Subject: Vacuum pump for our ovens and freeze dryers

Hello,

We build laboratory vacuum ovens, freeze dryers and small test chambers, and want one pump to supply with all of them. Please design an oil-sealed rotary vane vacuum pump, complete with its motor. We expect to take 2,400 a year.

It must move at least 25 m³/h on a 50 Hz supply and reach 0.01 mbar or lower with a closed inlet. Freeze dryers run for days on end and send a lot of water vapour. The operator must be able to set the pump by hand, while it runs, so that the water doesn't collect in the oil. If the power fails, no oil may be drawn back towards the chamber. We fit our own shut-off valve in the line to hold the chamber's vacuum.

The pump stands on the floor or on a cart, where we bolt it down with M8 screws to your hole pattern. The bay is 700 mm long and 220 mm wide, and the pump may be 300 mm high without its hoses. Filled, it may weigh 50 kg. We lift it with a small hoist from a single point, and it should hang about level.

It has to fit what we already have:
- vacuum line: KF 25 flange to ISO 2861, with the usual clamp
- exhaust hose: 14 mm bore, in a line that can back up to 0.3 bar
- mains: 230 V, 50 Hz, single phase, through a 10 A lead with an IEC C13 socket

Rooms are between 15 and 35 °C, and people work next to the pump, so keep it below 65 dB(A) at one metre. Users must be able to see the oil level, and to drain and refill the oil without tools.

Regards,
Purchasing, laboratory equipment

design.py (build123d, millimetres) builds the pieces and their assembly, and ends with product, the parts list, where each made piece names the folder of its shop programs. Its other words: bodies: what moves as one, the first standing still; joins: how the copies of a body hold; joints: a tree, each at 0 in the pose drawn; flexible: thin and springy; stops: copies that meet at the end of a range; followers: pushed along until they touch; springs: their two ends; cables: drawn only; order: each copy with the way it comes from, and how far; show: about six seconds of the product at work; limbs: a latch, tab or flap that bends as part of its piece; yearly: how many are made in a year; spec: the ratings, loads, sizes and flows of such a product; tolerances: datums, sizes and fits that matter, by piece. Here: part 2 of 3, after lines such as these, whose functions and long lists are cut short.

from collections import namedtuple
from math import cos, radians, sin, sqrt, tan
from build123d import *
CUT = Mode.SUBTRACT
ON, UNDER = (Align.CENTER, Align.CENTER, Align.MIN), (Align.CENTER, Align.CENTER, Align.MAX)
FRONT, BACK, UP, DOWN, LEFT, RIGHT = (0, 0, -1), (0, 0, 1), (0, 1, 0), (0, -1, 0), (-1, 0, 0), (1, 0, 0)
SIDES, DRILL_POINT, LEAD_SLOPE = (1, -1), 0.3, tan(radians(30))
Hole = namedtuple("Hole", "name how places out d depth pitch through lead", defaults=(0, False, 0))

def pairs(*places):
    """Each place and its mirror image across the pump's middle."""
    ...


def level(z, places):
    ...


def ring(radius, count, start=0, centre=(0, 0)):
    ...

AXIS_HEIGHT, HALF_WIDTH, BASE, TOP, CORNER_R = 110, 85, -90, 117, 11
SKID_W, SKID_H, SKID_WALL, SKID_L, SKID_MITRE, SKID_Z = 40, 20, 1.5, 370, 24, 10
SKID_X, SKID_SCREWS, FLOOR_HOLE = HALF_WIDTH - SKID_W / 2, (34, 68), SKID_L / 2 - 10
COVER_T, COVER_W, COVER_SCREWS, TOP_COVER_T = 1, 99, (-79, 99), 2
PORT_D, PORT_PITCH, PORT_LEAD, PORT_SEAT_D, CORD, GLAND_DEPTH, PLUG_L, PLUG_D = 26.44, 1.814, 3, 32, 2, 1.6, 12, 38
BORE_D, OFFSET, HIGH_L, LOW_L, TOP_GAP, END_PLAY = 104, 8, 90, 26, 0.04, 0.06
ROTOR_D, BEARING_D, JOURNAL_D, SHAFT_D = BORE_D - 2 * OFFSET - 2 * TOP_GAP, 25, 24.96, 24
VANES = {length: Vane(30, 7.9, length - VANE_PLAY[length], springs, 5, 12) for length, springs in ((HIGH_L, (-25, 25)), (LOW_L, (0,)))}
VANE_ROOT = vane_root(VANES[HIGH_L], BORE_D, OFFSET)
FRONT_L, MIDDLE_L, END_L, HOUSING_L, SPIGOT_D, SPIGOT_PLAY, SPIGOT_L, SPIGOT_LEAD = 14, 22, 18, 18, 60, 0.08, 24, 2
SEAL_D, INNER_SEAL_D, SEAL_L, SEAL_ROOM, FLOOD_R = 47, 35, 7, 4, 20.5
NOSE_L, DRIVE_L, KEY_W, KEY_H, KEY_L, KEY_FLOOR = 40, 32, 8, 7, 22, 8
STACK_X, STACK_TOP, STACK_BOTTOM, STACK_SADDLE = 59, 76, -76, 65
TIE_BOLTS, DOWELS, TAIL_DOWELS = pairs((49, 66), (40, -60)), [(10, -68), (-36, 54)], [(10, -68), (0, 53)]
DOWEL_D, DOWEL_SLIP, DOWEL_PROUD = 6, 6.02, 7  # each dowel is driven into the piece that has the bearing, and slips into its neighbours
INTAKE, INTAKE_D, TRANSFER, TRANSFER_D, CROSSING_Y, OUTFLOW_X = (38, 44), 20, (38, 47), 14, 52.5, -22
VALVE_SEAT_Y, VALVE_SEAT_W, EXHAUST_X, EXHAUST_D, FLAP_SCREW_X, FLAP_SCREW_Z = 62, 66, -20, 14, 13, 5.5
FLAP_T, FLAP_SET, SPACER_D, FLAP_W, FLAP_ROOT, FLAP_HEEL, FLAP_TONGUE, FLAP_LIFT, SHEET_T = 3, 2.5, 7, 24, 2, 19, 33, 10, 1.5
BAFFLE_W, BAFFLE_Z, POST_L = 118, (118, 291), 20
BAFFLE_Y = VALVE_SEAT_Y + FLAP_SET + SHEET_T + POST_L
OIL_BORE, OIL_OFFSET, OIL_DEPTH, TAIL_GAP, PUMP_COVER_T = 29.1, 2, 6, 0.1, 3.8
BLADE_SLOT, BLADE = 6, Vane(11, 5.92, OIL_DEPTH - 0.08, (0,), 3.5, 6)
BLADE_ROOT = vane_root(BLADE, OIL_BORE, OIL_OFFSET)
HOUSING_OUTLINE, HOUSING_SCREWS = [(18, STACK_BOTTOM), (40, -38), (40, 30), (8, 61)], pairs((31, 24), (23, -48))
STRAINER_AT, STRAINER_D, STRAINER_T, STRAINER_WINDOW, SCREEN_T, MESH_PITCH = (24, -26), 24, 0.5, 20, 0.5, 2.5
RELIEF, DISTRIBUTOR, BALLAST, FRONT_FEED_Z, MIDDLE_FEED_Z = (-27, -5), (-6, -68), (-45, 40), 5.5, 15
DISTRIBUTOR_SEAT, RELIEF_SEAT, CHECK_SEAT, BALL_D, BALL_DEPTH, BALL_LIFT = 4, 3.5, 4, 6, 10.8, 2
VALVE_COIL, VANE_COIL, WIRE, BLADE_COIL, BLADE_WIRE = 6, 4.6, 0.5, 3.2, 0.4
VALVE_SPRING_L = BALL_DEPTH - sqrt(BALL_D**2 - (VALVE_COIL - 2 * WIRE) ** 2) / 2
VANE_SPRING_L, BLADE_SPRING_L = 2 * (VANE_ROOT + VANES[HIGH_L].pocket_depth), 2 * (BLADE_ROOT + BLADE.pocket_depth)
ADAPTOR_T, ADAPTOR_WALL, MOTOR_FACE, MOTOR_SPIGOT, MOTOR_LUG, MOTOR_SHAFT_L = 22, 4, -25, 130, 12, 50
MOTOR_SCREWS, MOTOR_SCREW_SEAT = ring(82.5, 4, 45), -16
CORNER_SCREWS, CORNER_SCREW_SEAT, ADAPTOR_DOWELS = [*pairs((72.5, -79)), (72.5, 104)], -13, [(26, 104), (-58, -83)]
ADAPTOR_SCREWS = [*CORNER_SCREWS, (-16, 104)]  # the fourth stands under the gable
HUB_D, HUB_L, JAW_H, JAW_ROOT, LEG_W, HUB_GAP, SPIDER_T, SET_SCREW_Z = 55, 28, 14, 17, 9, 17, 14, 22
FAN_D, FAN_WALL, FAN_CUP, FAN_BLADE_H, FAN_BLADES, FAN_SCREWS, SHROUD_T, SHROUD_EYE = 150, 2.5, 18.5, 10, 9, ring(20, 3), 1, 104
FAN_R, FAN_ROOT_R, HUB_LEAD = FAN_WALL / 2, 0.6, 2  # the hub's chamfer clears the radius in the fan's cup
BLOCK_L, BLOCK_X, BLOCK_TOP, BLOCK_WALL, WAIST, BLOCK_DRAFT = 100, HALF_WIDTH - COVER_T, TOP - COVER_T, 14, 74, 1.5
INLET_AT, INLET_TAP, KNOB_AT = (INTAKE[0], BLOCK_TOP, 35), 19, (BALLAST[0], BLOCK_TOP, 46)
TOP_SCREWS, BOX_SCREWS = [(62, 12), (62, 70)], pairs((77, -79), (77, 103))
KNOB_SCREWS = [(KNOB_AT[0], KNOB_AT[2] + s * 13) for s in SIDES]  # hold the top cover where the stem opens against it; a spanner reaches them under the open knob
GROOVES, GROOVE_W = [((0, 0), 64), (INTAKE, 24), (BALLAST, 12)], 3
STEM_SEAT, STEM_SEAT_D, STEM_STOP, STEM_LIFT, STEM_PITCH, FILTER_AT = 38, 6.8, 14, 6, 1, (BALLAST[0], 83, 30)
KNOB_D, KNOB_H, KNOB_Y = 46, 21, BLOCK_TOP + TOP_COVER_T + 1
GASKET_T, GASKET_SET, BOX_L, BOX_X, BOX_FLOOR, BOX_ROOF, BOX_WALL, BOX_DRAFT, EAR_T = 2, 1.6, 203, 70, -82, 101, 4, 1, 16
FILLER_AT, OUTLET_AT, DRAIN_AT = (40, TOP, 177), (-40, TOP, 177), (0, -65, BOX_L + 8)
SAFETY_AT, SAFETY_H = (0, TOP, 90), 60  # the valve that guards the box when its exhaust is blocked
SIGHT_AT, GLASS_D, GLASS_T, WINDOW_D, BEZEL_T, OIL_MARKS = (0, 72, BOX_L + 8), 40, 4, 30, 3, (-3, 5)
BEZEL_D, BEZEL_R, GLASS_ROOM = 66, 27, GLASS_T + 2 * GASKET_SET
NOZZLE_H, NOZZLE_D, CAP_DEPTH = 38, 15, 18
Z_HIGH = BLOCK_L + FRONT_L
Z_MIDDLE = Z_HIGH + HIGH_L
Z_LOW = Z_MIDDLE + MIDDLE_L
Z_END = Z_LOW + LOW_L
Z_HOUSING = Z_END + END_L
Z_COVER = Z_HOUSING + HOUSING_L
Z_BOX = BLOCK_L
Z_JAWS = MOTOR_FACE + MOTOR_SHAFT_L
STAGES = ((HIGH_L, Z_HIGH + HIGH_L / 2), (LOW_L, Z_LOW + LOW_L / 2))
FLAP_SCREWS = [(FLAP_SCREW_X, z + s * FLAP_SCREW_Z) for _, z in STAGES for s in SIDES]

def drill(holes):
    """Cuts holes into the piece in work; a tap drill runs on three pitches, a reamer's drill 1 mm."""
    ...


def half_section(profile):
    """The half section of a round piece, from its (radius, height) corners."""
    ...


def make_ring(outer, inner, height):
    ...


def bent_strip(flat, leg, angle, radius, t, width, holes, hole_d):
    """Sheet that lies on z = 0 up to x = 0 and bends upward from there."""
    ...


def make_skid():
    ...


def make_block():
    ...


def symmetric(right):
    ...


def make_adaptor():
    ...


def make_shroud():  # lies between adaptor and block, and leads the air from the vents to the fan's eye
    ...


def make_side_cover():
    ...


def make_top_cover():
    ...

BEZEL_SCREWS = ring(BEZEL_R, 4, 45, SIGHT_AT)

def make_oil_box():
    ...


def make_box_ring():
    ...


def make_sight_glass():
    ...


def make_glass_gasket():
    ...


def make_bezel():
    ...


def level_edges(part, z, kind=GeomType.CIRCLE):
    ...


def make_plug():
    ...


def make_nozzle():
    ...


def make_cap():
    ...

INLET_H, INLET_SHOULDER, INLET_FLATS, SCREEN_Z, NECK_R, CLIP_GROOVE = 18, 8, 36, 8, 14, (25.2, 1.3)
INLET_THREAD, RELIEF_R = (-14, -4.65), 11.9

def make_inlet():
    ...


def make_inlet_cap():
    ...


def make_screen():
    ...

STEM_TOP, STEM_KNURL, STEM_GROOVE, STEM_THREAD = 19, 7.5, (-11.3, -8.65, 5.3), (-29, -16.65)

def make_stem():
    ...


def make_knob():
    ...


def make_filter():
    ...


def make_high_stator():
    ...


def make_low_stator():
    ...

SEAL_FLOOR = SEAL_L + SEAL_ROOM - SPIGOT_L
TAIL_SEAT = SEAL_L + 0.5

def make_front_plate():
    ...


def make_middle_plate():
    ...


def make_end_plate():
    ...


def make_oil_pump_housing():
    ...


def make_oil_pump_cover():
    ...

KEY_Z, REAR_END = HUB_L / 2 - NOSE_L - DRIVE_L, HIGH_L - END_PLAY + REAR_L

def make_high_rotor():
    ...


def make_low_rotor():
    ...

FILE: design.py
def vane_holes(vane):
    return [Hole("Spring pockets", "flat", [(0, 0, z) for z in vane.springs], LEFT, vane.pocket_d, vane.pocket_depth)]


def make_vane(vane):
    r = vane.thickness / 2
    with BuildPart() as part:
        with BuildSketch():
            Rectangle(vane.height - r, vane.thickness, align=(Align.MIN, Align.CENTER))
            with Locations((vane.height - r, 0)):
                Circle(r)
        extrude(amount=vane.length / 2, both=True)
        drill(vane_holes(vane))
    return part.part


def make_high_vane():
    return make_vane(VANES[HIGH_L])


def make_low_vane():
    return make_vane(VANES[LOW_L])


def make_oil_blade():
    return make_vane(BLADE)


def make_vane_spring():
    return make_ring(VANE_COIL, VANE_COIL - 2 * WIRE, VANE_SPRING_L)


def make_blade_spring():
    return make_ring(BLADE_COIL, BLADE_COIL - 2 * BLADE_WIRE, BLADE_SPRING_L)


def make_valve_spring():
    return make_ring(VALVE_COIL, VALVE_COIL - 2 * WIRE, VALVE_SPRING_L)


FLAP_HOLES = [(FLAP_ROOT - FLAP_SCREW_X, s * FLAP_SCREW_Z) for s in SIDES]
FLAP_STOP = dict(flat=FLAP_HEEL, leg=FLAP_TONGUE - 3, angle=FLAP_LIFT, radius=SHEET_T, t=SHEET_T, width=FLAP_W, holes=FLAP_HOLES, hole_d=4.5)


def make_flap():
    with BuildPart() as part:
        with BuildSketch():
            with Locations(((FLAP_TONGUE - FLAP_HEEL) / 2, 0)):
                RectangleRounded(FLAP_TONGUE + FLAP_HEEL, FLAP_W, 3)
            with Locations(*FLAP_HOLES):
                Circle(SPACER_D / 2, mode=CUT)
        extrude(amount=FLAP_T)
    return part.part


def make_flap_stop():
    return bent_strip(**FLAP_STOP)


def make_baffle():  # roofs both flaps and hides the oil from the outlet; the spray drains off its edges
    with BuildPart() as part:
        with BuildSketch():
            with Locations((0, -sum(BAFFLE_Z) / 2)):
                RectangleRounded(BAFFLE_W, BAFFLE_Z[1] - BAFFLE_Z[0], 4)
            for (x, z), d in (((FILLER_AT[0], Z_BOX + FILLER_AT[2]), 20), *[(p, 4.5) for p in FLAP_SCREWS]):
                with Locations((x, -z)):
                    Circle(d / 2, mode=CUT)
        extrude(amount=SHEET_T)
    return part.part


# ---------------------------------------------------------------- coupling and fan

KEY_TOP = KEY_FLOOR + KEY_H
HUB_HOLES = [Hole("Set screw", "tap", [(0, HUB_D / 2, SET_SCREW_Z)], UP, 6, HUB_D / 2 - KEY_TOP, 1, True), Hole("Fan screws", "tap", level(0, FAN_SCREWS), FRONT, 4, 9, 0.7)]


def jaw_outline():
    with BuildSketch() as jaws:
        Circle(HUB_D / 2)
        Circle(JAW_ROOT, mode=CUT)
        with PolarLocations(0, 3):
            Rectangle(2 * HUB_D, LEG_W, mode=CUT)
        with PolarLocations(HUB_D / 2 - 5, 3, 30):
            Rectangle(20, 24, mode=CUT)
    return jaws.sketch


def hub_bore(d=SHAFT_D):
    with BuildSketch() as bore:
        Circle(d / 2)
        Rectangle(KEY_W + 0.1, KEY_TOP + 0.3, align=(Align.CENTER, Align.MIN))  # keyway, DIN 6885
        fillet(bore.vertices().group_by(Axis.Y)[-1], 0.25)
    return bore.sketch


def make_hub():
    with BuildPart() as part:
        revolve(half_section([(0, 0), (HUB_D / 2 - LEAD_SLOPE * HUB_LEAD, 0), (HUB_D / 2, HUB_LEAD), (HUB_D / 2, HUB_L), (0, HUB_L)]), Axis.Z)
        extrude(jaw_outline().moved(Pos(Z=HUB_L)), JAW_H)
        extrude(hub_bore(), HUB_L, mode=CUT)
        drill(HUB_HOLES)
    return part.part


def make_spider():
    with BuildPart() as part:
        with BuildSketch():
            with PolarLocations(0, 3):
                Rectangle(HUB_D - 2, LEG_W + 0.2)  # pressed between the jaws
            Circle(JAW_ROOT - 0.5)
            Circle(SHAFT_D / 2 + 1, mode=CUT)
        extrude(amount=SPIDER_T)
    return part.part


def make_fan():
    """A disc with radial blades, and a cup that sits over the motor's hub."""
    r = HUB_D / 2 + 0.15
    with BuildPart() as part:
        Cone(FAN_D / 2, FAN_D / 2 - 0.1, FAN_WALL, align=ON)
        Cone(r + FAN_WALL + 0.4, r + FAN_WALL, FAN_CUP + FAN_WALL, align=ON)
        Cone(r + 0.3, r, FAN_CUP, align=ON, mode=CUT)
        for z, radius in ((FAN_WALL, FAN_R), (FAN_CUP, FAN_R), (0, FAN_R + FAN_WALL), (FAN_CUP + FAN_WALL, FAN_R + FAN_WALL)):
            fillet(level_edges(part, z).sort_by(SortBy.RADIUS)[0], radius)
        with BuildSketch(Plane.XY.offset(FAN_WALL)), PolarLocations((r + FAN_D / 2) / 2, FAN_BLADES):
            Rectangle(FAN_D / 2 - r - 2, 2)
        extrude(amount=FAN_BLADE_H, taper=1)
        fillet(level_edges(part, FAN_WALL, GeomType.LINE).filter_by(lambda e: e.length > FAN_BLADE_H), FAN_ROOT_R)
        drill([Hole("Shaft", "cored", [(0, 0, FAN_CUP)], FRONT, SHAFT_D + 8, FAN_WALL), Hole("Screws", "cored", level(FAN_CUP, FAN_SCREWS), FRONT, 4.5, FAN_WALL)])
    return part.part


# ---------------------------------------------------------------- motor, bought complete and wired

FRAME_Z, COWL_Z, GRILLE_Z, GRILLE_R, GRID_PITCH, MOTOR_FIN_PITCH = (-205, -62), -199, -285, 67, 11.2, 11.6
COWL_SCREW_Z, COWL_PAD_X = -211, 93
TERMINAL_W, TERMINAL_Z, TERMINAL_Y, LID_Y, LID_CROWN = 146, (-237, -73), 100, 149, 5
CAPACITOR_D, CAPACITOR_X, CAPACITOR_Y, TIE_X = 58, (-82, 84), 118.5, -10
CAPACITOR_Z = TERMINAL_Z[0] - CAPACITOR_D / 2 - 1
GLAND_AT, CONNECTOR_AT = (-TERMINAL_W / 2, 109, -219), (86, 124, -150)  # the mains plug lies along the terminal box
LID_SCREWS = [(0, -232), (63, -77), (-63, -77)]


def motor_outline(half):
    """A square with bowed sides and cut corners."""
    with BuildSketch() as outline:
        Circle(1.1 * half)
        for place in ring(half, 4):
            with Locations(place):
                Circle(2 * half, mode=Mode.INTERSECT)
    return outline.sketch


def make_motor():
    with BuildPart() as part:
        with BuildSketch(Plane.XY.offset(FRAME_Z[0])):
            with GridLocations(0, MOTOR_FIN_PITCH, 1, 11):
                Rectangle(200, 3)
            with GridLocations(MOTOR_FIN_PITCH, 0, 9, 1):
                Rectangle(3, 200)
            add(motor_outline(86), mode=Mode.INTERSECT)
            Circle(73)
            Circle(50, mode=CUT)
        extrude(amount=FRAME_Z[1] - FRAME_Z[0])
        shields = [(60, -225), (73, FRAME_Z[0]), (73, FRAME_Z[1]), (81, FRAME_Z[1]), (83, FRAME_Z[1] + 3), (82, -42), (68, -35), (68, MOTOR_FACE), (MOTOR_SPIGOT / 2 - 0.03, MOTOR_FACE), (MOTOR_SPIGOT / 2 - 0.03, MOTOR_FACE + 3.5)]
        revolve(half_section([(SHAFT_D / 2 + 0.5, -225), *shields, (SHAFT_D / 2 + 0.5, MOTOR_FACE + 3.5)]), Axis.Z)
        with BuildSketch(Plane.XY.offset(MOTOR_FACE)), PolarLocations(72.5, 4, 45):
            SlotCenterToCenter(20, 20)
        extrude(amount=-MOTOR_LUG - 1.5)
        with BuildSketch(Plane.XY.offset(FRAME_Z[1] + 6)), Locations(*[Rot(Z=a) * Pos(82) for a in (33, -33, 147, -147)]):
            RectangleRounded(16, 18, 4)  # lugs of the tie rods
        extrude(amount=11)
        with Locations(*[Rot(Z=a) * Pos(85, 0, FRAME_Z[1] + 6) for a in (33, -33, 147, -147)]):
            Cylinder(3.5, 14, align=UNDER)
        with BuildSketch(*[Plane((s * 72, -3, 0), BACK, (s, 0, 0)) for s in SIDES]):  # bosses for feet and earthing
            with Locations((-176, 0)):
                add(symmetric([(4, -8), (14, 0), (4, 8)]))
            for z, d, hole in ((-176, 14, 8), (-149, 19, 9), (-135, 7, 2), (-121, 17, 8), (-68, 6, 2), (-56, 10, 4)):
                with Locations((z, 0)):
                    Circle(d / 2)
                    Circle(hole / 2, mode=CUT)
        extrude(amount=16)
        with Locations((0, 66, sum(TERMINAL_Z) / 2 + 22)):
            Box(96, TERMINAL_Y - 66, 118, align=(Align.CENTER, Align.MIN, Align.CENTER))
            with Locations((0, TERMINAL_Y - 66 - 4, 0)):
                Box(122, 8, 120)
        with Locations(*pairs((72, 0, FRAME_Z[0]))):
            Box(30, 12, 12)
        drill([Hole("Flange", "tap", level(MOTOR_FACE, MOTOR_SCREWS), BACK, 10, MOTOR_LUG, 1.5, True)])
    return part.part


def make_motor_shaft():
    with BuildPart() as part:
        with Locations((0, 0, Z_JAWS)):
            Cylinder(SHAFT_D / 2, Z_JAWS + 268, align=UNDER)
        with Locations((0, KEY_TOP / 2, Z_JAWS - 3)):
            Box(KEY_W, KEY_TOP, 40, align=UNDER)
        revolve(half_section([(0, -268), (18, -268), (22, -245), (74, -234), (74, -231), (0, -231)]), Axis.Z)
        with Locations((0, 0, -233)), PolarLocations(48, 7):
            Box(52, 2.5, 32, align=UNDER)  # fan blades
    return part.part


def make_cowl():
    with BuildPart() as part:
        with BuildSketch(Plane.XZ) as shell:
            Polygon((0, GRILLE_Z), (GRILLE_R + 2.5, GRILLE_Z), (GRILLE_R + 3, GRILLE_Z + 3), (88, -276), (89.5, COWL_Z), (0, COWL_Z), align=None)
            fillet(shell.vertices().filter_by(lambda v: v.Y == -276), 5)
        revolve(axis=Axis.Z)
        with BuildPart():
            extrude(motor_outline(90).moved(Pos(Z=COWL_Z)), -40)
            with Locations((0, 0, COWL_Z - 40)):
                Cone(88, 168, 40, align=ON, mode=Mode.INTERSECT)
        with BuildSketch(Plane.YZ.offset(COWL_PAD_X - 7)), Locations((0, COWL_SCREW_Z)):
            Rectangle(25, 24)
        pad = extrude(amount=7, taper=22)
        mirror(pad, Plane.YZ)
        revolve(half_section([(0, GRILLE_Z + 6), (GRILLE_R + 1, GRILLE_Z + 6), (85.5, -273), (87, COWL_Z), (0, COWL_Z)]), Axis.Z, mode=CUT)
        extrude(motor_outline(87.5).moved(Pos(Z=COWL_Z)), -30, mode=CUT)
        with BuildSketch(Plane.XY.offset(GRILLE_Z)):
            with GridLocations(GRID_PITCH, GRID_PITCH, 12, 12):
                Rectangle(GRID_PITCH - 2.2, GRID_PITCH - 2.2)
            Circle(GRILLE_R, mode=Mode.INTERSECT)
            Circle(19, mode=CUT)
            Circle(16.5)
            Circle(6, mode=CUT)
            with PolarLocations(0, 4, 0, 180):
                Rectangle(34, 2, mode=CUT)
        extrude(amount=7, mode=CUT)
        with Locations(*[Plane((s * COWL_PAD_X, 0, COWL_SCREW_Z), z_dir=(s, 0, 0)) for s in SIDES]):
            Cylinder(4.5, 2.5, align=UNDER, mode=CUT)
            with Locations((0, 0, -2.5)):
                add(make_pan_head(4))
    return part.part


def make_terminal_box():
    with BuildPart() as part:
        with BuildSketch(Plane.XZ.offset(-TERMINAL_Y)), Locations((0, sum(TERMINAL_Z) / 2)):
            RectangleRounded(TERMINAL_W, TERMINAL_Z[1] - TERMINAL_Z[0], 4)
        extrude(amount=TERMINAL_Y - LID_Y)
        fillet(part.edges().group_by(Axis.Y)[0], 2)
    return part.part


def make_terminal_lid():
    (a, b), eaves = (TERMINAL_Z[0] - 3, TERMINAL_Z[1] + 3), LID_Y + 8.5
    with BuildPart() as part:
        with BuildSketch(Plane.ZY):
            with BuildLine():
                Polyline((a, eaves), (a, LID_Y), (b, LID_Y), (b, eaves))
                ThreePointArc((b, eaves), ((a + b) / 2, eaves + LID_CROWN), (a, eaves))
            make_face()
        extrude(amount=TERMINAL_W / 2 + 3, both=True)
        fillet(part.edges().filter_by(Axis.Y), 5)
        fillet(part.faces().sort_by(SortBy.AREA)[-2:].sort_by(Axis.Y)[-1].edges(), 2)
        with Locations(*[Plane((x, eaves - 2, z), z_dir=UP) for x, z in LID_SCREWS]):
            Cylinder(7.5, 10, align=ON, mode=CUT)
            add(make_pan_head(4))
    return part.part


def make_capacitor():
    length = CAPACITOR_X[1] - CAPACITOR_X[0]
    with BuildPart() as part:
        Cylinder(CAPACITOR_D / 2, length, align=ON)
        fillet(part.edges().filter_by(GeomType.CIRCLE), 1.5)
        Cylinder(CAPACITOR_D / 2 - 2, 0.6, align=ON, mode=CUT)  # rolled rim
        with Locations((0, 0, 30), (0, 0, 43)):
            Torus(CAPACITOR_D / 2 + 2.4, 3, mode=CUT)
    return part.part


def make_cable_tie():
    with BuildPart() as part:
        add(make_ring(CAPACITOR_D + 2, CAPACITOR_D, 5))
        with Locations(Rot(Z=-60) * Pos(CAPACITOR_D / 2 + 4, 0, 2.5)):
            Box(7, 8, 8)
    return part.part


def make_gland():
    with BuildPart() as part:
        with BuildSketch():
            RegularPolygon(12, 6)
        extrude(amount=4)
        Cylinder(10.5, 16, align=ON)
        fillet(part.edges().sort_by(Axis.Z)[-1], 5)
        with Locations((0, 0, 6)), PolarLocations(10.5, 8):
            Box(2, 3, 5, align=ON)
    return part.part


def make_connector():
    """Mains inlet, IEC 60320 C14, 10 A: pins 4 x 2, 14 apart, the earth pin 4 off."""
    with BuildPart() as part:
        with BuildSketch(Plane.YZ):
            RectangleRounded(28, 22, 4)
        extrude(amount=42)
        with BuildSketch(Plane.YZ) as mouth:
            Rectangle(24.5, 16.5)
            chamfer(mouth.vertices().group_by(Axis.Y)[-1], 4.5)
        extrude(amount=17, mode=CUT)
        for x, y, length in ((7, -2, 12), (-7, -2, 12), (0, 2, 15)):
            with Locations((17 - length / 2, x, y)):
                Box(length, 2, 4)
        with Locations((32, 0, (TERMINAL_W / 2 - CONNECTOR_AT[0]) / 2)):
            Box(20, 28, CONNECTOR_AT[0] - TERMINAL_W / 2)
    return part.part


# ---------------------------------------------------------------- standard parts

def make_pan_head(d):
    with BuildPart() as part:
        Cylinder(0.95 * d, 0.74 * d, align=ON)
        fillet(part.edges().sort_by(Axis.Z)[-1], 0.45 * d)
        with Locations((0, 0, 0.74 * d)), PolarLocations(0, 2, 0, 180):
            Box(0.9 * d, 0.2 * d, 0.45 * d, align=UNDER, mode=CUT)
    return part.part


def make_pan_screw(d, length):
    with BuildPart() as part:
        add(make_pan_head(d))
        Cylinder(d / 2, length, align=UNDER)
    return part.part


def make_cap_screw(d, length):
    head, key = {4: (7, 3), 5: (8.5, 4), 6: (10, 5), 8: (13, 6), 10: (16, 8)}[d]
    with BuildPart() as part:
        Cylinder(head / 2, d, align=ON)
        chamfer(part.edges().sort_by(Axis.Z)[-1], d / 12)
        Cylinder(d / 2, length, align=UNDER)
        with BuildSketch(Plane.XY.offset(d)):
            RegularPolygon(key / 2, 6, major_radius=False)
        extrude(amount=-0.55 * d, mode=CUT)
    return part.part


def make_hex_screw(d, length, flats, head):
    with BuildPart() as part:
        with BuildSketch():
            RegularPolygon(flats / 2, 6, major_radius=False)
        extrude(amount=head)
        Cylinder(d / 2, length, align=UNDER)
    return part.part


def make_set_screw(length):
    with BuildPart() as part:
        Cylinder(3, length, align=UNDER)
        with BuildSketch():
            RegularPolygon(1.5, 6, major_radius=False)
        extrude(amount=-0.39 * length, mode=CUT)
    return part.part


def make_key():
    with BuildPart() as part:
        with BuildSketch():
            SlotOverall(KEY_L, KEY_W, 90)
        extrude(amount=KEY_H)
    return part.part


def make_o_ring(bore):
    return Torus((bore + CORD) / 2, CORD / 2)


def make_shaft_seal(d):
    with BuildPart() as part:
        r = JOURNAL_D / 2
        revolve(half_section([(d / 2, 0), (d / 2, SEAL_L), (d / 2 - 1.5, SEAL_L), (d / 2 - 1.5, 2), (r + 2, 2), (r + 2, 6), (r, 6), (r, 5), (r + 1, 0)]), Axis.Z)
    return part.part


def make_safety_valve():
    r = PORT_D / 2
    with BuildPart() as part:
        revolve(half_section([(0, -PLUG_L), (r - 1, -PLUG_L), (r, 1 - PLUG_L), (r, 0), (15, 0), (15, SAFETY_H - 2), (13, SAFETY_H), (0, SAFETY_H)]), Axis.Z)
        with BuildSketch():
            RegularPolygon(18, 6, major_radius=False)
        extrude(amount=12)
    return part.part


def make_circlip():
    with BuildPart() as part:
        add(make_ring(CLIP_GROOVE[0], 20.8, 1.2))
        Box(5, 15, 1.2, align=(Align.CENTER, Align.MIN, Align.MIN), mode=CUT)
    return part.part


# ---------------------------------------------------------------- assembly

PUMP = Plane((0, 0, AXIS_HEIGHT), LEFT, UP).location


def at(place, out=BACK, turn=0):
    """Where a piece stands in the product, from its place about the shaft and the way its Z points."""
    return PUMP * Plane(place, UP if out[0] else RIGHT, out).location * Rot(Z=turn)


def point(*place):
    return [round(v, 3) for v in (PUMP * Pos(*place)).position]


def way(x, y, z):
    return [-x, z, y]


def on_box(place, lift=0, out=BACK):
    return tuple(Vector(place) + (0, 0, Z_BOX) + Vector(out) * lift)


VANE_SPRINGS = [middle + z for length, middle in STAGES for z in VANES[length].springs]
Z_BLADES, Z_FAN = Z_COVER - OIL_DEPTH / 2, Z_JAWS - HUB_L + FAN_CUP
FEEDS = (BLOCK_L + FRONT_FEED_Z, Z_MIDDLE + MIDDLE_FEED_Z)
BOX_PORTS = [(on_box(FILLER_AT), UP), (on_box(DRAIN_AT), BACK), (on_box(OUTLET_AT), UP)]
# Ball valves: middle of the face that the spring bears on, and the way the ball lifts
VALVES = [((*DISTRIBUTOR, Z_END), -1), ((*RELIEF, Z_COVER), 1), ((*BALLAST, Z_LOW), 1)]
BALLS = [(x, y, z - s * BALL_DEPTH) for (x, y, z), s in VALVES]

if __name__ == "__main__":
    skid, side_cover, plug, hub, flap, flap_stop = make_skid(), make_side_cover(), make_plug(), make_hub(), make_flap(), make_flap_stop()
    high_vane, low_vane, vane_spring, valve_spring = make_high_vane(), make_low_vane(), make_vane_spring(), make_valve_spring()
    glass_gasket, port_seal, ball, set_screw = make_glass_gasket(), make_o_ring(26), Sphere(BALL_D / 2), make_set_screw(10)
    oil_blade, inner_seal = make_oil_blade(), make_shaft_seal(INNER_SEAL_D)
    hub_places = at((0, 0, Z_JAWS - HUB_L)), at((0, 0, Z_JAWS + HUB_GAP + HUB_L), FRONT)
    glass_floor = -GLASS_ROOM - (GASKET_T - GASKET_SET) / 2
    assembly = Compound(children=[
        at((0, 0, 0)) * make_block(),  # Centre block-1
        *[at((s * SKID_X, BASE - SKID_H, SKID_Z)) * skid for s in SIDES],  # Skid
        *[at(p, DOWN) * make_cap_screw(8, 16) for p in pairs(*[(SKID_X, BASE - SKID_WALL, z) for z in SKID_SCREWS])],  # Skid screw, thread lock
        at((0, 0, 0)) * make_adaptor(),  # Adaptor plate-1
        *[at(p) * make_ring(DOWEL_D, 0, 20) for p in level(-9, ADAPTOR_DOWELS)],  # Adaptor dowel
        at((0, 0, 0)) * make_shroud(),  # Fan shroud-1
        *[at(p, FRONT) * make_cap_screw(8, 30) for p in level(CORNER_SCREW_SEAT, ADAPTOR_SCREWS)],  # Adaptor screw
        *[at((s * HALF_WIDTH, TOP - CORNER_R, BLOCK_L / 2), (-s, 0, 0)) * side_cover for s in SIDES],  # Side cover
        *[at((s * HALF_WIDTH, y, BLOCK_L / 2), (s, 0, 0)) * make_pan_screw(5, 10) for s in SIDES for y in COVER_SCREWS],  # Cover screw
        at((0, BLOCK_TOP, 0), UP) * make_top_cover(),  # Top cover-1
        *[at((x, BLOCK_TOP + TOP_COVER_T, z), UP) * make_pan_screw(4, 10) for x, z in TOP_SCREWS],  # Top cover screw
        *[at((x, BLOCK_TOP + TOP_COVER_T, z), UP) * make_hex_screw(4, 10, 7, 2.8) for x, z in KNOB_SCREWS],  # Top cover hex screw
        at((0, 0, 0)) * make_motor(),  # Motor-1
        at((0, 0, 0)) * make_motor_shaft(),  # Motor shaft-1
        at((0, 0, 0)) * make_cowl(),  # Motor cowl-1
        at((0, 0, 0)) * make_terminal_box(),  # Motor terminal box-1
        at((0, 0, 0)) * make_terminal_lid(),  # Motor terminal lid-1
        at((CAPACITOR_X[0], CAPACITOR_Y, CAPACITOR_Z), RIGHT) * make_capacitor(),  # Motor capacitor-1
        at((TIE_X, CAPACITOR_Y, CAPACITOR_Z), RIGHT, -90) * make_cable_tie(),  # Motor cable tie-1
        at(GLAND_AT, LEFT) * make_gland(),  # Motor gland-1
        at(CONNECTOR_AT, RIGHT, -90) * make_connector(),  # Motor mains inlet-1
        *[at(p) * make_cap_screw(10, 20) for p in level(MOTOR_SCREW_SEAT, MOTOR_SCREWS)],  # Motor screw
        *[place * hub for place in hub_places],  # Hub
        *[place * Pos(0, KEY_TOP + 10, SET_SCREW_Z) * Rot(X=-90) * set_screw for place in hub_places],  # Set screw, thread lock
        at((0, 0, Z_JAWS + (HUB_GAP - SPIDER_T) / 2)) * make_spider(),  # Spider-1
        at((0, 0, Z_FAN), FRONT) * make_fan(),  # Fan-1
        *[at(p, FRONT) * make_pan_screw(4, 10) for p in level(Z_FAN - FAN_CUP - FAN_WALL, FAN_SCREWS)],  # Fan screw, thread lock
        at((0, -KEY_FLOOR, Z_HIGH + END_PLAY / 2 + KEY_Z), DOWN) * make_key(),  # Key-1
        at((0, 0, BLOCK_L)) * make_front_plate(),  # Front plate-1
        at((0, 0, BLOCK_L - SPIGOT_L)) * make_shaft_seal(SEAL_D),  # Shaft seal-1
        at((0, 0, BLOCK_L + SEAL_FLOOR + SEAL_L), FRONT) * inner_seal,  # Inner shaft seal-1
        at((0, 0, Z_HOUSING - TAIL_SEAT)) * inner_seal,  # Inner shaft seal-2
        at((0, 0, BLOCK_L - GLAND_DEPTH / 2)) * make_o_ring(GROOVES[0][1]),  # Spigot O-ring-1
        at((*INTAKE, BLOCK_L - GLAND_DEPTH / 2)) * make_o_ring(GROOVES[1][1]),  # Intake O-ring-1
        at((*BALLAST, BLOCK_L - GLAND_DEPTH / 2)) * make_o_ring(GROOVES[2][1]),  # Ballast O-ring-1
        at((0, 0, Z_HIGH)) * make_high_stator(),  # High vacuum stator-1
        at((0, 0, Z_MIDDLE)) * make_middle_plate(),  # Middle plate-1
        *[at((DISTRIBUTOR[0], STACK_BOTTOM, z), DOWN) * make_set_screw(5) for z in FEEDS],  # Oil way screw, thread lock
        at((0, 0, Z_LOW)) * make_low_stator(),  # Low vacuum stator-1
        at((0, 0, Z_END)) * make_end_plate(),  # End plate-1
        *[at(p) * make_ring(DOWEL_D, 0, 20) for p in level(Z_HIGH + DOWEL_PROUD - 20, DOWELS)],  # Short dowel
        *[at(p) * make_ring(DOWEL_D, 0, 35) for p in level(Z_MIDDLE - DOWEL_PROUD, DOWELS) + level(Z_END - DOWEL_PROUD, TAIL_DOWELS)],  # Long dowel
        *[at(p) * make_ring(16, 8.4, 1.6) for p in level(Z_HOUSING, TIE_BOLTS)],  # Tie bolt washer
        *[at(p) * make_cap_screw(8, 190) for p in level(Z_HOUSING + 1.6, TIE_BOLTS)],  # Tie bolt
        at((0, 0, Z_HIGH + END_PLAY / 2)) * make_high_rotor(),  # High vacuum rotor-1
        at((0, 0, Z_LOW + END_PLAY / 2)) * make_low_rotor(),  # Low vacuum rotor-1
        *[at((s * VANE_ROOT, 0, STAGES[0][1]), BACK, 90 - 90 * s) * high_vane for s in SIDES],  # High vacuum vane
        *[at((s * VANE_ROOT, 0, STAGES[1][1]), BACK, 90 - 90 * s) * low_vane for s in SIDES],  # Low vacuum vane
        *[at((-VANE_SPRING_L / 2, 0, z), RIGHT) * vane_spring for z in VANE_SPRINGS],  # Vane spring
        *[at((VANE_SPRING_L / 2, 0, z), LEFT) * make_ring(3, 0, 60) for z in VANE_SPRINGS],  # Spring pin
        *[at((FLAP_ROOT, VALVE_SEAT_Y, z), UP, 180) * flap for _, z in STAGES],  # Flap
        *[at((x, VALVE_SEAT_Y, z), UP) * make_ring(SPACER_D, 4.3, FLAP_SET) for x, z in FLAP_SCREWS],  # Flap spacer
        *[at((FLAP_ROOT, VALVE_SEAT_Y + FLAP_SET, z), UP, 180) * flap_stop for _, z in STAGES],  # Flap stop
        *[at((x, BAFFLE_Y - POST_L, z), UP) * make_ring(SPACER_D, 4.3, POST_L) for x, z in FLAP_SCREWS],  # Baffle spacer
        at((0, BAFFLE_Y, 0), UP) * make_baffle(),  # Baffle-1
        *[at((x, BAFFLE_Y + SHEET_T, z), UP) * make_cap_screw(4, 35) for x, z in FLAP_SCREWS],  # Flap screw, thread lock
        *[at((s * BLADE_ROOT, 0, Z_BLADES), BACK, 90 - 90 * s) * oil_blade for s in SIDES],  # Oil blade
        at((-BLADE_SPRING_L / 2, 0, Z_BLADES), RIGHT) * make_blade_spring(),  # Blade spring-1
        at((0, 0, Z_HOUSING)) * make_oil_pump_housing(),  # Oil pump housing-1
        at((*STRAINER_AT, Z_COVER - STRAINER_T)) * make_ring(STRAINER_D, 0, STRAINER_T),  # Strainer-1
        at((0, 0, Z_COVER)) * make_oil_pump_cover(),  # Oil pump cover-1
        *[at(p) * make_cap_screw(5, 30) for p in level(Z_COVER + PUMP_COVER_T, HOUSING_SCREWS)],  # Oil pump screw, thread lock
        *[at(p) * ball for p in BALLS],  # Valve ball
        *[at(p, (0, 0, -s)) * valve_spring for p, s in VALVES[:2]],  # Oil valve spring
        at(VALVES[2][0], FRONT) * valve_spring,  # Ballast spring-1
        at((0, 0, BLOCK_L - GLAND_DEPTH / 2)) * make_box_ring(),  # Box O-ring-1
        at((0, 0, Z_BOX)) * make_oil_box(),  # Oil box-1
        *[at(p) * make_cap_screw(6, 30) for p in level(Z_BOX + EAR_T, BOX_SCREWS)],  # Box screw, thread lock
        *[at(on_box(SIGHT_AT, glass_floor + k * (GLASS_T + GASKET_SET))) * glass_gasket for k in (0, 1)],  # Glass gasket
        at(on_box(SIGHT_AT, GASKET_SET - GLASS_ROOM)) * make_sight_glass(),  # Sight glass-1
        at(on_box(SIGHT_AT)) * make_bezel(),  # Bezel-1
        *[at(on_box(p)) * make_cap_screw(4, 12) for p in level(SIGHT_AT[2] + BEZEL_T, BEZEL_SCREWS)],  # Bezel screw
        at(*BOX_PORTS[0], 55) * plug,  # Filler plug-1
        at(*BOX_PORTS[1]) * plug,  # Drain plug-1
        at(*BOX_PORTS[2]) * make_nozzle(),  # Outlet nozzle-1
        at(on_box(OUTLET_AT, NOZZLE_H - CAP_DEPTH, UP), UP) * make_cap(),  # Outlet cap-1
        at(on_box(SAFETY_AT), UP) * make_safety_valve(),  # Safety valve-1
        *[at(p, out) * Pos(Z=-GLAND_DEPTH / 2) * port_seal for p, out in [*BOX_PORTS, (INLET_AT, UP), (on_box(SAFETY_AT), UP)]],  # Port O-ring
        at(INLET_AT, UP) * make_inlet(),  # Inlet flange-1
        at(INLET_AT, UP) * Pos(Z=SCREEN_Z) * make_screen(),  # Inlet screen-1
        at(INLET_AT, UP) * Pos(Z=SCREEN_Z + SCREEN_T) * make_circlip(),  # Circlip-1
        at(INLET_AT, UP) * Pos(Z=INLET_H) * make_inlet_cap(),  # Inlet cap-1
        at(KNOB_AT, UP) * make_stem(),  # Ballast stem-1
        at(KNOB_AT, UP) * Pos(Z=sum(STEM_GROOVE[:2]) / 2) * make_o_ring(10.5),  # Stem O-ring-1
        at(KNOB_AT, UP) * Pos(Z=GLAND_DEPTH / 2 - STEM_SEAT) * make_o_ring(7.5),  # Seat O-ring-1
        at((KNOB_AT[0], KNOB_Y, KNOB_AT[2]), UP) * make_knob(),  # Ballast knob-1
        at(FILTER_AT) * make_filter(),  # Ballast filter-1
    ])


def each(name, count, first=1):
    return [f"{name}-{k}" for k in range(first, first + count)]


def made(folder, material, finish, **more):
    return {"folder": folder, "material": material, "finish": finish, **more}


def thread(male, place, out, start, end, d=PORT_D, pitch=PORT_PITCH):
    return {"male": male, "d": d, "pitch": pitch, "from": list(Vector(place) + Vector(out) * start), "to": list(Vector(place) + Vector(out) * end)}


def put(copies, out, travel, **more):
    return {"put": [copies] if isinstance(copies, str) else copies, "from": way(*out), "travel": travel, **more}


def joint(name, kind, on, place, axis, span=None, **more):
    return {"name": name, "type": kind, "on": on, "moves": name, "at": point(*place), "axis": way(*axis), **({"range": span} if span else {}), **more}

def act(name, grip, place, by, curve, **what):
    return {"act": name, **what, "from": curve[0][0], "to": curve[-1][0], "grip": grip, "at": point(*place), "hold": "Centre block-1", "by": by, "curve": curve, "source": "worked"}


def bore_and_dowels(face, bore, d, dowels, *more, zone=0.02):
    """Drawing limits that hold the top gap: the bore is the datum of the dowel holes."""
    return {"general": "ISO 2768-mK", "datums": [face, bore],
            "features": [{"at": bore, "d": d, "size": "H6", "ra": 0.8}, *[{"at": list(p), "size": "H7", "position": zone} for p in dowels], *more]}


PAINT, CREAM, GREY, IRON = "#d5dcdc paint", "#e6e6d4 paint", "#6d7479 plastic", "cast iron"
MOTOR = "flange motor, single phase 230 V 1100 W 1440 rpm, with fan, capacitor, thermal cut-out and IEC C14 inlet on the terminal box's side, facing the flange"
MOTOR_PARTS = {"Motor shaft": ("dark grey steel", 1500), "Motor cowl": ("#dcd9d6 plastic", 250), "Motor terminal box": (PAINT, 600), "Motor terminal lid": ("#e0ded2 paint", 150),
               "Motor capacitor": ("aluminium", 350), "Motor cable tie": ("black plastic", 2), "Motor gland": ("black plastic", 10), "Motor mains inlet": ("black plastic", 30)}
PLUG_THREAD = [thread(True, (0, 0, 0), BACK, 0, -PLUG_L)]
PLUG_TURNS, BALLAST_TURNS = 360 * 7, 360 * STEM_LIFT / STEM_PITCH
# What slides in the rotors: joint, copy, the bore that it follows, side, place along the shaft, where it begins, and its travel
SLIDERS = [(f"{name} {k + 1}", f"{piece}-{k + 1}", wall, s, z, root, [bore / 2 + e - vane.height - root for e in (-offset, offset)]) for name, piece, wall, z, vane, root, bore, offset in (
    ("high vane", "High vacuum vane", "High vacuum stator-1", STAGES[0][1], VANES[HIGH_L], VANE_ROOT, BORE_D, OFFSET),
    ("low vane", "Low vacuum vane", "Low vacuum stator-1", STAGES[1][1], VANES[LOW_L], VANE_ROOT, BORE_D, OFFSET),
    ("oil blade", "Oil blade", "Oil pump housing-1", Z_BLADES, BLADE, BLADE_ROOT, OIL_BORE, OIL_OFFSET)) for k, s in enumerate(SIDES)]
INLET_MOUTH = Vector(INLET_AT) + (0, INLET_H, 0)
VALVE_NAMES, VALVE_SPRINGS = ("distributor", "relief", "ballast check"), (*each("Oil valve spring", 2), "Ballast spring-1")

product = {
    "name": "Two-stage rotary vane vacuum pump",
    "yearly": 2400,
    "pieces": {
        "Centre block": made("centre_block", "aluminium A356", PAINT, threads=[thread(False, INLET_AT, UP, -PORT_LEAD, -INLET_TAP), thread(False, KNOB_AT, UP, -STEM_STOP, -31, 12, STEM_PITCH)]),
        "Adaptor plate": made("adaptor_plate", "aluminium A380", "#c3ccd3 paint"),
        "Oil box": made("oil_box", "aluminium A356", PAINT, threads=[thread(False, p, out, -PORT_LEAD, end) for p, out, end in ((FILLER_AT, UP, -19), (OUTLET_AT, UP, -19), (SAFETY_AT, UP, -17), (DRAIN_AT, BACK, -12))]),
        "Skid": made("skid", "mild steel S235", PAINT),
        "Side cover": made("side_cover", "steel DC01", CREAM),
        "Top cover": made("top_cover", "mild steel S235", "#dad6c6 paint"),
        "Front plate": made("front_plate", IRON, IRON),
        "Middle plate": made("middle_plate", IRON, IRON),
        "End plate": made("end_plate", IRON, IRON),
        "High vacuum stator": made("high_stator", IRON, IRON),
        "Low vacuum stator": made("low_stator", IRON, IRON),
        "Oil pump housing": made("oil_pump_housing", IRON, IRON),
        "Oil pump cover": made("oil_pump_cover", "mild steel S235", "steel"),
        "High vacuum rotor": made("high_rotor", "steel C45", "steel"),
        "Low vacuum rotor": made("low_rotor", "steel C45", "steel"),
        "High vacuum vane": made("high_vane", "phenolic laminate", "#6b4426 plastic"),
        "Low vacuum vane": made("low_vane", "phenolic laminate", "#6b4426 plastic"),
        "Oil blade": made("oil_blade", "phenolic laminate", "#6b4426 plastic"),
        "Vane spring": made("vane_spring", "spring steel", "steel"),
        "Blade spring": made("blade_spring", "spring steel", "steel"),
        "Oil valve spring": made("oil_valve_spring", "spring steel", "steel"),
        "Ballast spring": made("ballast_spring", "stainless steel 304", "stainless steel"),
        "Flap": made("flap", "rubber FKM", "black rubber"),
        "Flap stop": made("flap_stop", "stainless steel 304", "stainless steel"),
        "Baffle": made("baffle", "stainless steel 304", "stainless steel"),
        "Fan": made("fan", "PA6-GF30", "black plastic"),
        "Fan shroud": made("fan_shroud", "galvanised steel DX51D", "zinc steel"),
        "Hub": made("hub", "sintered steel", "blackened steel"),
        "Spider": made("spider", "rubber NBR", "black rubber"),
        "Glass gasket": made("glass_gasket", "rubber NBR", "black rubber"),
        "Sight glass": made("sight_glass", "borosilicate glass 3.3", "clear"),
        "Bezel": made("bezel", "aluminium 5052-H32", "aluminium"),
        "Filler plug": made("plug", "PA6-GF30", GREY, threads=PLUG_THREAD),
        "Drain plug": made("plug", "PA6-GF30", GREY, threads=PLUG_THREAD),
        "Outlet nozzle": made("nozzle", "PA6-GF30", GREY, threads=PLUG_THREAD),
        "Outlet cap": made("cap", "TPU", "#e5202a plastic"),
        "Inlet flange": made("inlet_flange", "aluminium 6061-T6", "aluminium", threads=[thread(True, (0, 0, 0), BACK, *INLET_THREAD)]),
        "Inlet screen": made("inlet_screen", "stainless steel 304", "stainless steel"),
        "Ballast stem": made("ballast_stem", "stainless steel 303", "stainless steel", threads=[thread(True, (0, 0, 0), BACK, *STEM_THREAD, 12, STEM_PITCH)]),
        "Ballast knob": made("ballast_knob", "PA6-GF30", GREY),
        "Ballast filter": made("ballast_filter", "felt", "white felt"),
        **{name: {"bought": MOTOR, "finish": finish, "grams": grams} for name, (finish, grams) in MOTOR_PARTS.items()},
        "Motor": {"bought": MOTOR, "finish": PAINT, "grams": 12500, "threads": [thread(False, p, BACK, 0, -MOTOR_LUG, 10, 1.5) for p in level(MOTOR_FACE, MOTOR_SCREWS)]},
        "Shaft seal": {"bought": "shaft seal 25 x 47 x 7 FKM, DIN 3760", "material": "rubber FKM", "finish": "black rubber", "grams": 16},
        "Inner shaft seal": {"bought": "shaft seal 25 x 35 x 7 FKM, pressure type, 5 bar", "material": "rubber FKM", "finish": "black rubber", "grams": 7},
        "Box O-ring": {"bought": "NBR O-ring, cord 2, bore 202", "material": "rubber NBR", "finish": "black rubber"},
        "Safety valve": {"bought": "safety valve G3/4, nickel-plated brass, seat 15, set at 0.4 bar, passes 35 m3/h of free air at 0.5 bar", "finish": "stainless steel", "grams": 250, "threads": PLUG_THREAD},
        "Strainer": {"bought": "stainless gauze filter disc 24 x 0.5, bound rim, openings 0.1", "material": "stainless steel 304", "finish": "stainless steel", "grams": 0.5},
        "Inlet cap": {"bought": "push-on dust cap for KF 25", "material": "LDPE", "finish": "#e8e6dc plastic", "flexible": True},
        "Baffle spacer": {"bought": "steel spacer 4.3 x 7 x 20", "material": "mild steel S235", "finish": "zinc steel"},
        "Flap spacer": {"bought": "steel spacer 4.3 x 7 x 2.5", "material": "mild steel S235", "finish": "zinc steel"},
        "Key": {"bought": "parallel key DIN 6885 A 8 x 7 x 22", "material": "steel C45", "finish": "steel"},
        "Circlip": {"bought": "circlip DIN 472 24 x 1.2, stainless", "material": "stainless spring steel 301", "finish": "stainless steel", "flexible": True},
        **{name: {"bought": size} for name, size in {
            "Skid screw, thread lock": "ISO4762 M8x16", "Adaptor screw": "ISO4762 M8x30", "Motor screw": "ISO4762 M10x20", "Tie bolt": "ISO4762 M8x190", "Box screw, thread lock": "ISO4762 M6x30",
            "Oil pump screw, thread lock": "ISO4762 M5x30", "Flap screw, thread lock": "ISO4762 M4x35", "Bezel screw": "ISO4762 M4x12", "Cover screw": "ISO7045 M5x10", "Top cover screw": "ISO7045 M4x10",
            "Set screw, thread lock": "ISO4026 M6x10", "Oil way screw, thread lock": "ISO4026 M6x5", "Fan screw, thread lock": "ISO7045 M4x10", "Top cover hex screw": "ISO4017 M4x10", "Tie bolt washer": "ISO7089 M8",
            "Adaptor dowel": "ISO2338 6x20", "Short dowel": "ISO2338 6x20", "Long dowel": "ISO2338 6x35", "Spring pin": "ISO2338 3x60", "Valve ball": "BALL 6",
            "Spigot O-ring": "ORING 64x2", "Intake O-ring": "ORING 24x2", "Ballast O-ring": "ORING 12x2", "Port O-ring": "ORING 26x2", "Stem O-ring": "ORING 10.5x2", "Seat O-ring": "ORING 7.5x2"}.items()},
    },
    "bodies": {
        "frame": ["Centre block-1"],
        # the spider and the tongue between the rotors give a little, but all turn as one body
        "rotor": ["Motor shaft-1", *each("Hub", 2), *each("Set screw, thread lock", 2), "Spider-1", "Fan-1", *each("Fan screw, thread lock", 3), "Key-1", "High vacuum rotor-1", "Low vacuum rotor-1"],
        # the pins float in their springs, captive between two vanes, and are listed with one of them
        "high vane 1": ["High vacuum vane-1", *each("Spring pin", 2)], "high vane 2": ["High vacuum vane-2"],
        "low vane 1": ["Low vacuum vane-1", "Spring pin-3"], "low vane 2": ["Low vacuum vane-2"],
        "oil blade 1": ["Oil blade-1"], "oil blade 2": ["Oil blade-2"],
        **{name: [f"Valve ball-{k + 1}"] for k, name in enumerate(VALVE_NAMES)},
        "ballast": ["Ballast stem-1", "Ballast knob-1", "Stem O-ring-1"],
        "filler": ["Filler plug-1", "Port O-ring-1"], "drain": ["Drain plug-1", "Port O-ring-2"], "cap": ["Outlet cap-1"], "inlet cap": ["Inlet cap-1"],
    },
    "joins": [
        ["Shaft seal-1", "Front plate-1", "press"], ["Ballast knob-1", "Ballast stem-1", "press"], ["Ballast filter-1", "Centre block-1", "press"],
        ["Inner shaft seal-1", "Front plate-1", "press"], ["Inner shaft seal-2", "End plate-1", "press"], ["Circlip-1", "Inlet flange-1", "snap"],
        # key and dowels are a light drive fit (h9 in N9, m6 in H7) and are drawn at their nominal size
        ["Key-1", "High vacuum rotor-1", "press"],
        *[[pin, f"{piece}-1", "press"] for piece, pins in (("Adaptor plate", each("Adaptor dowel", 2)), ("Front plate", each("Short dowel", 2)),
                                                           ("Middle plate", each("Long dowel", 2)), ("Oil pump housing", each("Long dowel", 2, 3))) for pin in pins],
    ],
    "joints": [
        joint("rotor", "hinge", "frame", (0, 0, BLOCK_L), FRONT),
        *[joint(name, "slide", "rotor", (s * root, 0, z), (s, 0, 0), travel) for name, _, _, s, z, root, travel in SLIDERS],
        # a ball lifts as far as the flow pushes it, 2 mm at most, and meets no stop short of its spring going solid
        *[joint(name, "slide", "frame", p, (0, 0, s), [0, BALL_LIFT], holds_by="load") for name, p, (_, s) in zip(VALVE_NAMES, BALLS, VALVES)],
        joint("ballast", "screw", "frame", KNOB_AT, UP, [0, BALLAST_TURNS], pitch=STEM_PITCH, holds_by=["Stem O-ring-1", "Centre block-1"]),
        *[joint(name, "screw", "frame", *port, [0, PLUG_TURNS], pitch=PORT_PITCH, comes_out=True) for name, port in zip(("filler", "drain"), BOX_PORTS)],
        joint("cap", "slide", "frame", BOX_PORTS[2][0], UP, [0, CAP_DEPTH + 6], loose=True, holds_by=["Outlet cap-1", "Outlet nozzle-1"]),
        joint("inlet cap", "slide", "frame", INLET_MOUTH, UP, [0, 15], loose=True, holds_by=["Inlet cap-1", "Inlet flange-1"]),
    ],
    "limbs": [{"name": name, "of": f"Flap-{k + 1}", "box": [[0, -FLAP_W, -1], [FLAP_TONGUE + 1, FLAP_W, FLAP_T + 1]], "at": point(FLAP_ROOT, VALVE_SEAT_Y + FLAP_T, z), "axis": way(*FRONT), "range": [0, FLAP_LIFT]}
              for k, (name, (_, z)) in enumerate(zip(("interstage flap", "exhaust flap"), STAGES))],
    "stops": [
        {"joint": "ballast", "at": 0, "between": ["Ballast stem-1", "Centre block-1"]},
        {"joint": "ballast", "at": BALLAST_TURNS, "between": ["Ballast stem-1", "Top cover-1"]},
        *[{"joint": name, "at": 0, "between": [f"Valve ball-{k + 1}", seat]} for k, (name, seat) in enumerate(zip(VALVE_NAMES, ("End plate-1", "Oil pump housing-1", "Middle plate-1")))],
    ],
    "followers": [{"joint": name, "between": [copy, wall], "toward": 1} for name, copy, wall, *_ in SLIDERS],
    "springs": [
        *[{"copy": f"Vane spring-{k + 1}", "from": [f"{stage} vane 2", point(-VANE_SPRING_L / 2, 0, z)], "to": [f"{stage} vane 1", point(VANE_SPRING_L / 2, 0, z)]}
          for k, (stage, z) in enumerate(zip(("high", "high", "low"), VANE_SPRINGS))],
        {"copy": "Blade spring-1", "from": ["oil blade 2", point(-BLADE_SPRING_L / 2, 0, Z_BLADES)], "to": ["oil blade 1", point(BLADE_SPRING_L / 2, 0, Z_BLADES)]},
        *[{"copy": copy, "from": ["frame", point(x, y, z)], "to": [name, point(x, y, z - s * VALVE_SPRING_L)]} for copy, name, ((x, y, z), s) in zip(VALVE_SPRINGS, VALVE_NAMES, VALVES)],
    ],
    "cables": [  # the bought motor's own leads
        {"d": 9, "finish": "black rubber", "through": [["frame", point(*p), way(*d)] for p, d in (
            (Vector(GLAND_AT) + (-16, 0, 0), LEFT), ((-96, 101, -226), (0.1, -1, -0.6)), ((-74, 92, -236), (1, 0, -0.2)), ((-30, 94, -238), RIGHT), ((10, TERMINAL_Y, -228), UP))]},
        *[{"d": 8, "finish": "grey plastic", "through": [["frame", point(*p), way(*d)] for p, d in (
            ((-66, TERMINAL_Y, -97 + 8 * k), (-1, -0.7, 0)), ((-86 - 3 * k, 76 - 8 * k, -124 + 4 * k), (-0.2, -0.6, -1)), ((-85 - 3 * k, 74 - 9 * k, -195), (0.3, 0.2, -1)),
            ((-45, 87 - k, -238 - 8 * k), (1, 0.2, -0.3)), ((30, 92, -244 - 7 * k), RIGHT), ((CAPACITOR_X[1] + 8, 106 + 6 * k, -243 - 6 * k), (0.1, 1, -0.2)), ((CAPACITOR_X[1], CAPACITOR_Y + 10 * k, CAPACITOR_Z + 12), LEFT))]} for k in (0, 1)],
    ],
    "order": [
        {"put": ["Centre block-1"]},
        put("Ballast filter-1", FRONT, 40), put(["Spigot O-ring-1", "Intake O-ring-1", "Ballast O-ring-1", "Box O-ring-1"], BACK, 10),
        # the cartridge is stacked on the block, which lies on its front face; each rotor passes its seals on a thin sleeve
        {"group": "front", "steps": [
            {"put": ["Front plate-1"]}, put("Inner shaft seal-1", FRONT, 25), put("Shaft seal-1", FRONT, 15), put("Oil way screw, thread lock-1", DOWN, 15), put(each("Short dowel", 2), BACK, 20),
            put("High vacuum rotor-1", BACK, 90), put("Key-1", DOWN, 80)]},
        put("@front", BACK, 70),
        # each pair of vanes is held in by hand against its springs until the stator is on
        put("High vacuum vane-1", RIGHT, 70), put(each("Spring pin", 2), LEFT, 120), put(each("Vane spring", 2), LEFT, 120), put("High vacuum vane-2", LEFT, 70), put("High vacuum stator-1", BACK, 125),
        {"group": "middle", "steps": [{"put": ["Middle plate-1"]}, put("Oil way screw, thread lock-2", DOWN, 15), put(each("Long dowel", 2), BACK, 35)]},
        put("@middle", BACK, 40), put("Valve ball-3", BACK, 20), put("Ballast spring-1", BACK, 20), put("Low vacuum rotor-1", BACK, 35),
        put("Low vacuum vane-1", RIGHT, 70), put("Spring pin-3", LEFT, 120), put("Vane spring-3", LEFT, 120), put("Low vacuum vane-2", LEFT, 70), put("Low vacuum stator-1", BACK, 70),
        {"group": "end", "steps": [{"put": ["End plate-1"]}, put("Inner shaft seal-2", BACK, 15), put("Valve ball-1", FRONT, 20), put("Oil valve spring-1", FRONT, 20)]},
        {"group": "oil pump", "steps": [{"put": ["Oil pump housing-1"]}, put(each("Long dowel", 2, 3), FRONT, 20)]},
        {"group": "blades", "steps": [{"put": ["Oil blade-1"]}, put("Blade spring-1", LEFT, 15), put("Oil blade-2", LEFT, 15)]},
        put("@end", BACK, 45), put("@oil pump", BACK, 50), put(each("Tie bolt washer", 4), BACK, 30), put(each("Tie bolt", 4), BACK, 215),
        put("@blades", BACK, 15), put("Valve ball-2", BACK, 20), put("Oil valve spring-2", BACK, 20), put("Strainer-1", BACK, 10), put("Oil pump cover-1", BACK, 10), put(each("Oil pump screw, thread lock", 4), BACK, 40),
        put(each("Flap", 2), UP, 60), put(each("Flap spacer", 4), UP, 60), put(each("Flap stop", 2), UP, 60), put(each("Baffle spacer", 4), UP, 60), put("Baffle-1", UP, 40), put(each("Flap screw, thread lock", 4), UP, 70),
        {"group": "box", "steps": [
            {"put": ["Oil box-1"]}, put("Glass gasket-1", BACK, 15), put("Sight glass-1", BACK, 15), put("Glass gasket-2", BACK, 15), put("Bezel-1", BACK, 15), put(each("Bezel screw", 4), BACK, 20),
            put("Port O-ring-2", BACK, 10), put("Drain plug-1", BACK, 20)]},
        put("@box", BACK, 210), put(each("Box screw, thread lock", 4), BACK, 220),
        put(each("Skid", 2), DOWN, 20), put(each("Skid screw, thread lock", 4), DOWN, 40),
        # the rotor is turned until this set screw faces an open side
        put("Hub-2", FRONT, 90), put("Set screw, thread lock-2", DOWN, 15), put("Spider-1", FRONT, 60),
        {"group": "fan", "steps": [{"put": ["Hub-1"]}, put("Fan-1", FRONT, 25), put(each("Fan screw, thread lock", 3), FRONT, 15)]},
        {"group": "adaptor", "steps": [{"put": ["Adaptor plate-1"]}, put(each("Adaptor dowel", 2), BACK, 15)]},
        {"group": "motor", "steps": [
            {"put": [f"{name}-1" for name in ("Motor", *MOTOR_PARTS)]},
            put("@adaptor", BACK, 60), put(each("Motor screw", 4), BACK, 30), put("Fan shroud-1", BACK, 30), put("@fan", BACK, 40), put("Set screw, thread lock-1", UP, 15)]},
        put("@motor", FRONT, 60),
        *[{"put": [screw], "path": [way(0, 0, -42), way(*aside, 0)]} for screw, aside in zip(each("Adaptor screw", 4), [*[(x / 2, 0) for x, _ in CORNER_SCREWS], (0, 70)])],
        put("Seat O-ring-1", UP, 45),
        {"group": "stem", "steps": [{"put": ["Ballast stem-1"]}, put("Stem O-ring-1", UP, 35)]},
        put("@stem", UP, 45), put("Top cover-1", UP, 30), put(each("Top cover screw", 2) + each("Top cover hex screw", 2), UP, 15), put("Ballast knob-1", UP, 25),
        put(["Port O-ring-1", "Port O-ring-3", "Port O-ring-4", "Port O-ring-5"], UP, 10),
        put("Inlet flange-1", UP, 25), put("Inlet screen-1", UP, 15), put("Circlip-1", UP, 15), put("Inlet cap-1", UP, 15),
        put("Side cover-1", RIGHT, 25), put("Side cover-2", LEFT, 25), put(each("Cover screw", 2), RIGHT, 15), put(each("Cover screw", 2, 3), LEFT, 15),
        put(["Filler plug-1", "Outlet nozzle-1", "Safety valve-1"], UP, 20), put("Outlet cap-1", UP, 25),
    ],
    "show": [
        {"move": {"cap": CAP_DEPTH + 6, "inlet cap": 15}, "seconds": 0.8},
        {"move": {"ballast": BALLAST_TURNS}, "seconds": 1.5},
        {"move": {"rotor": 1440}, "seconds": 3, "steady": True},
        {"move": {"ballast": 0}, "seconds": 1},
    ],
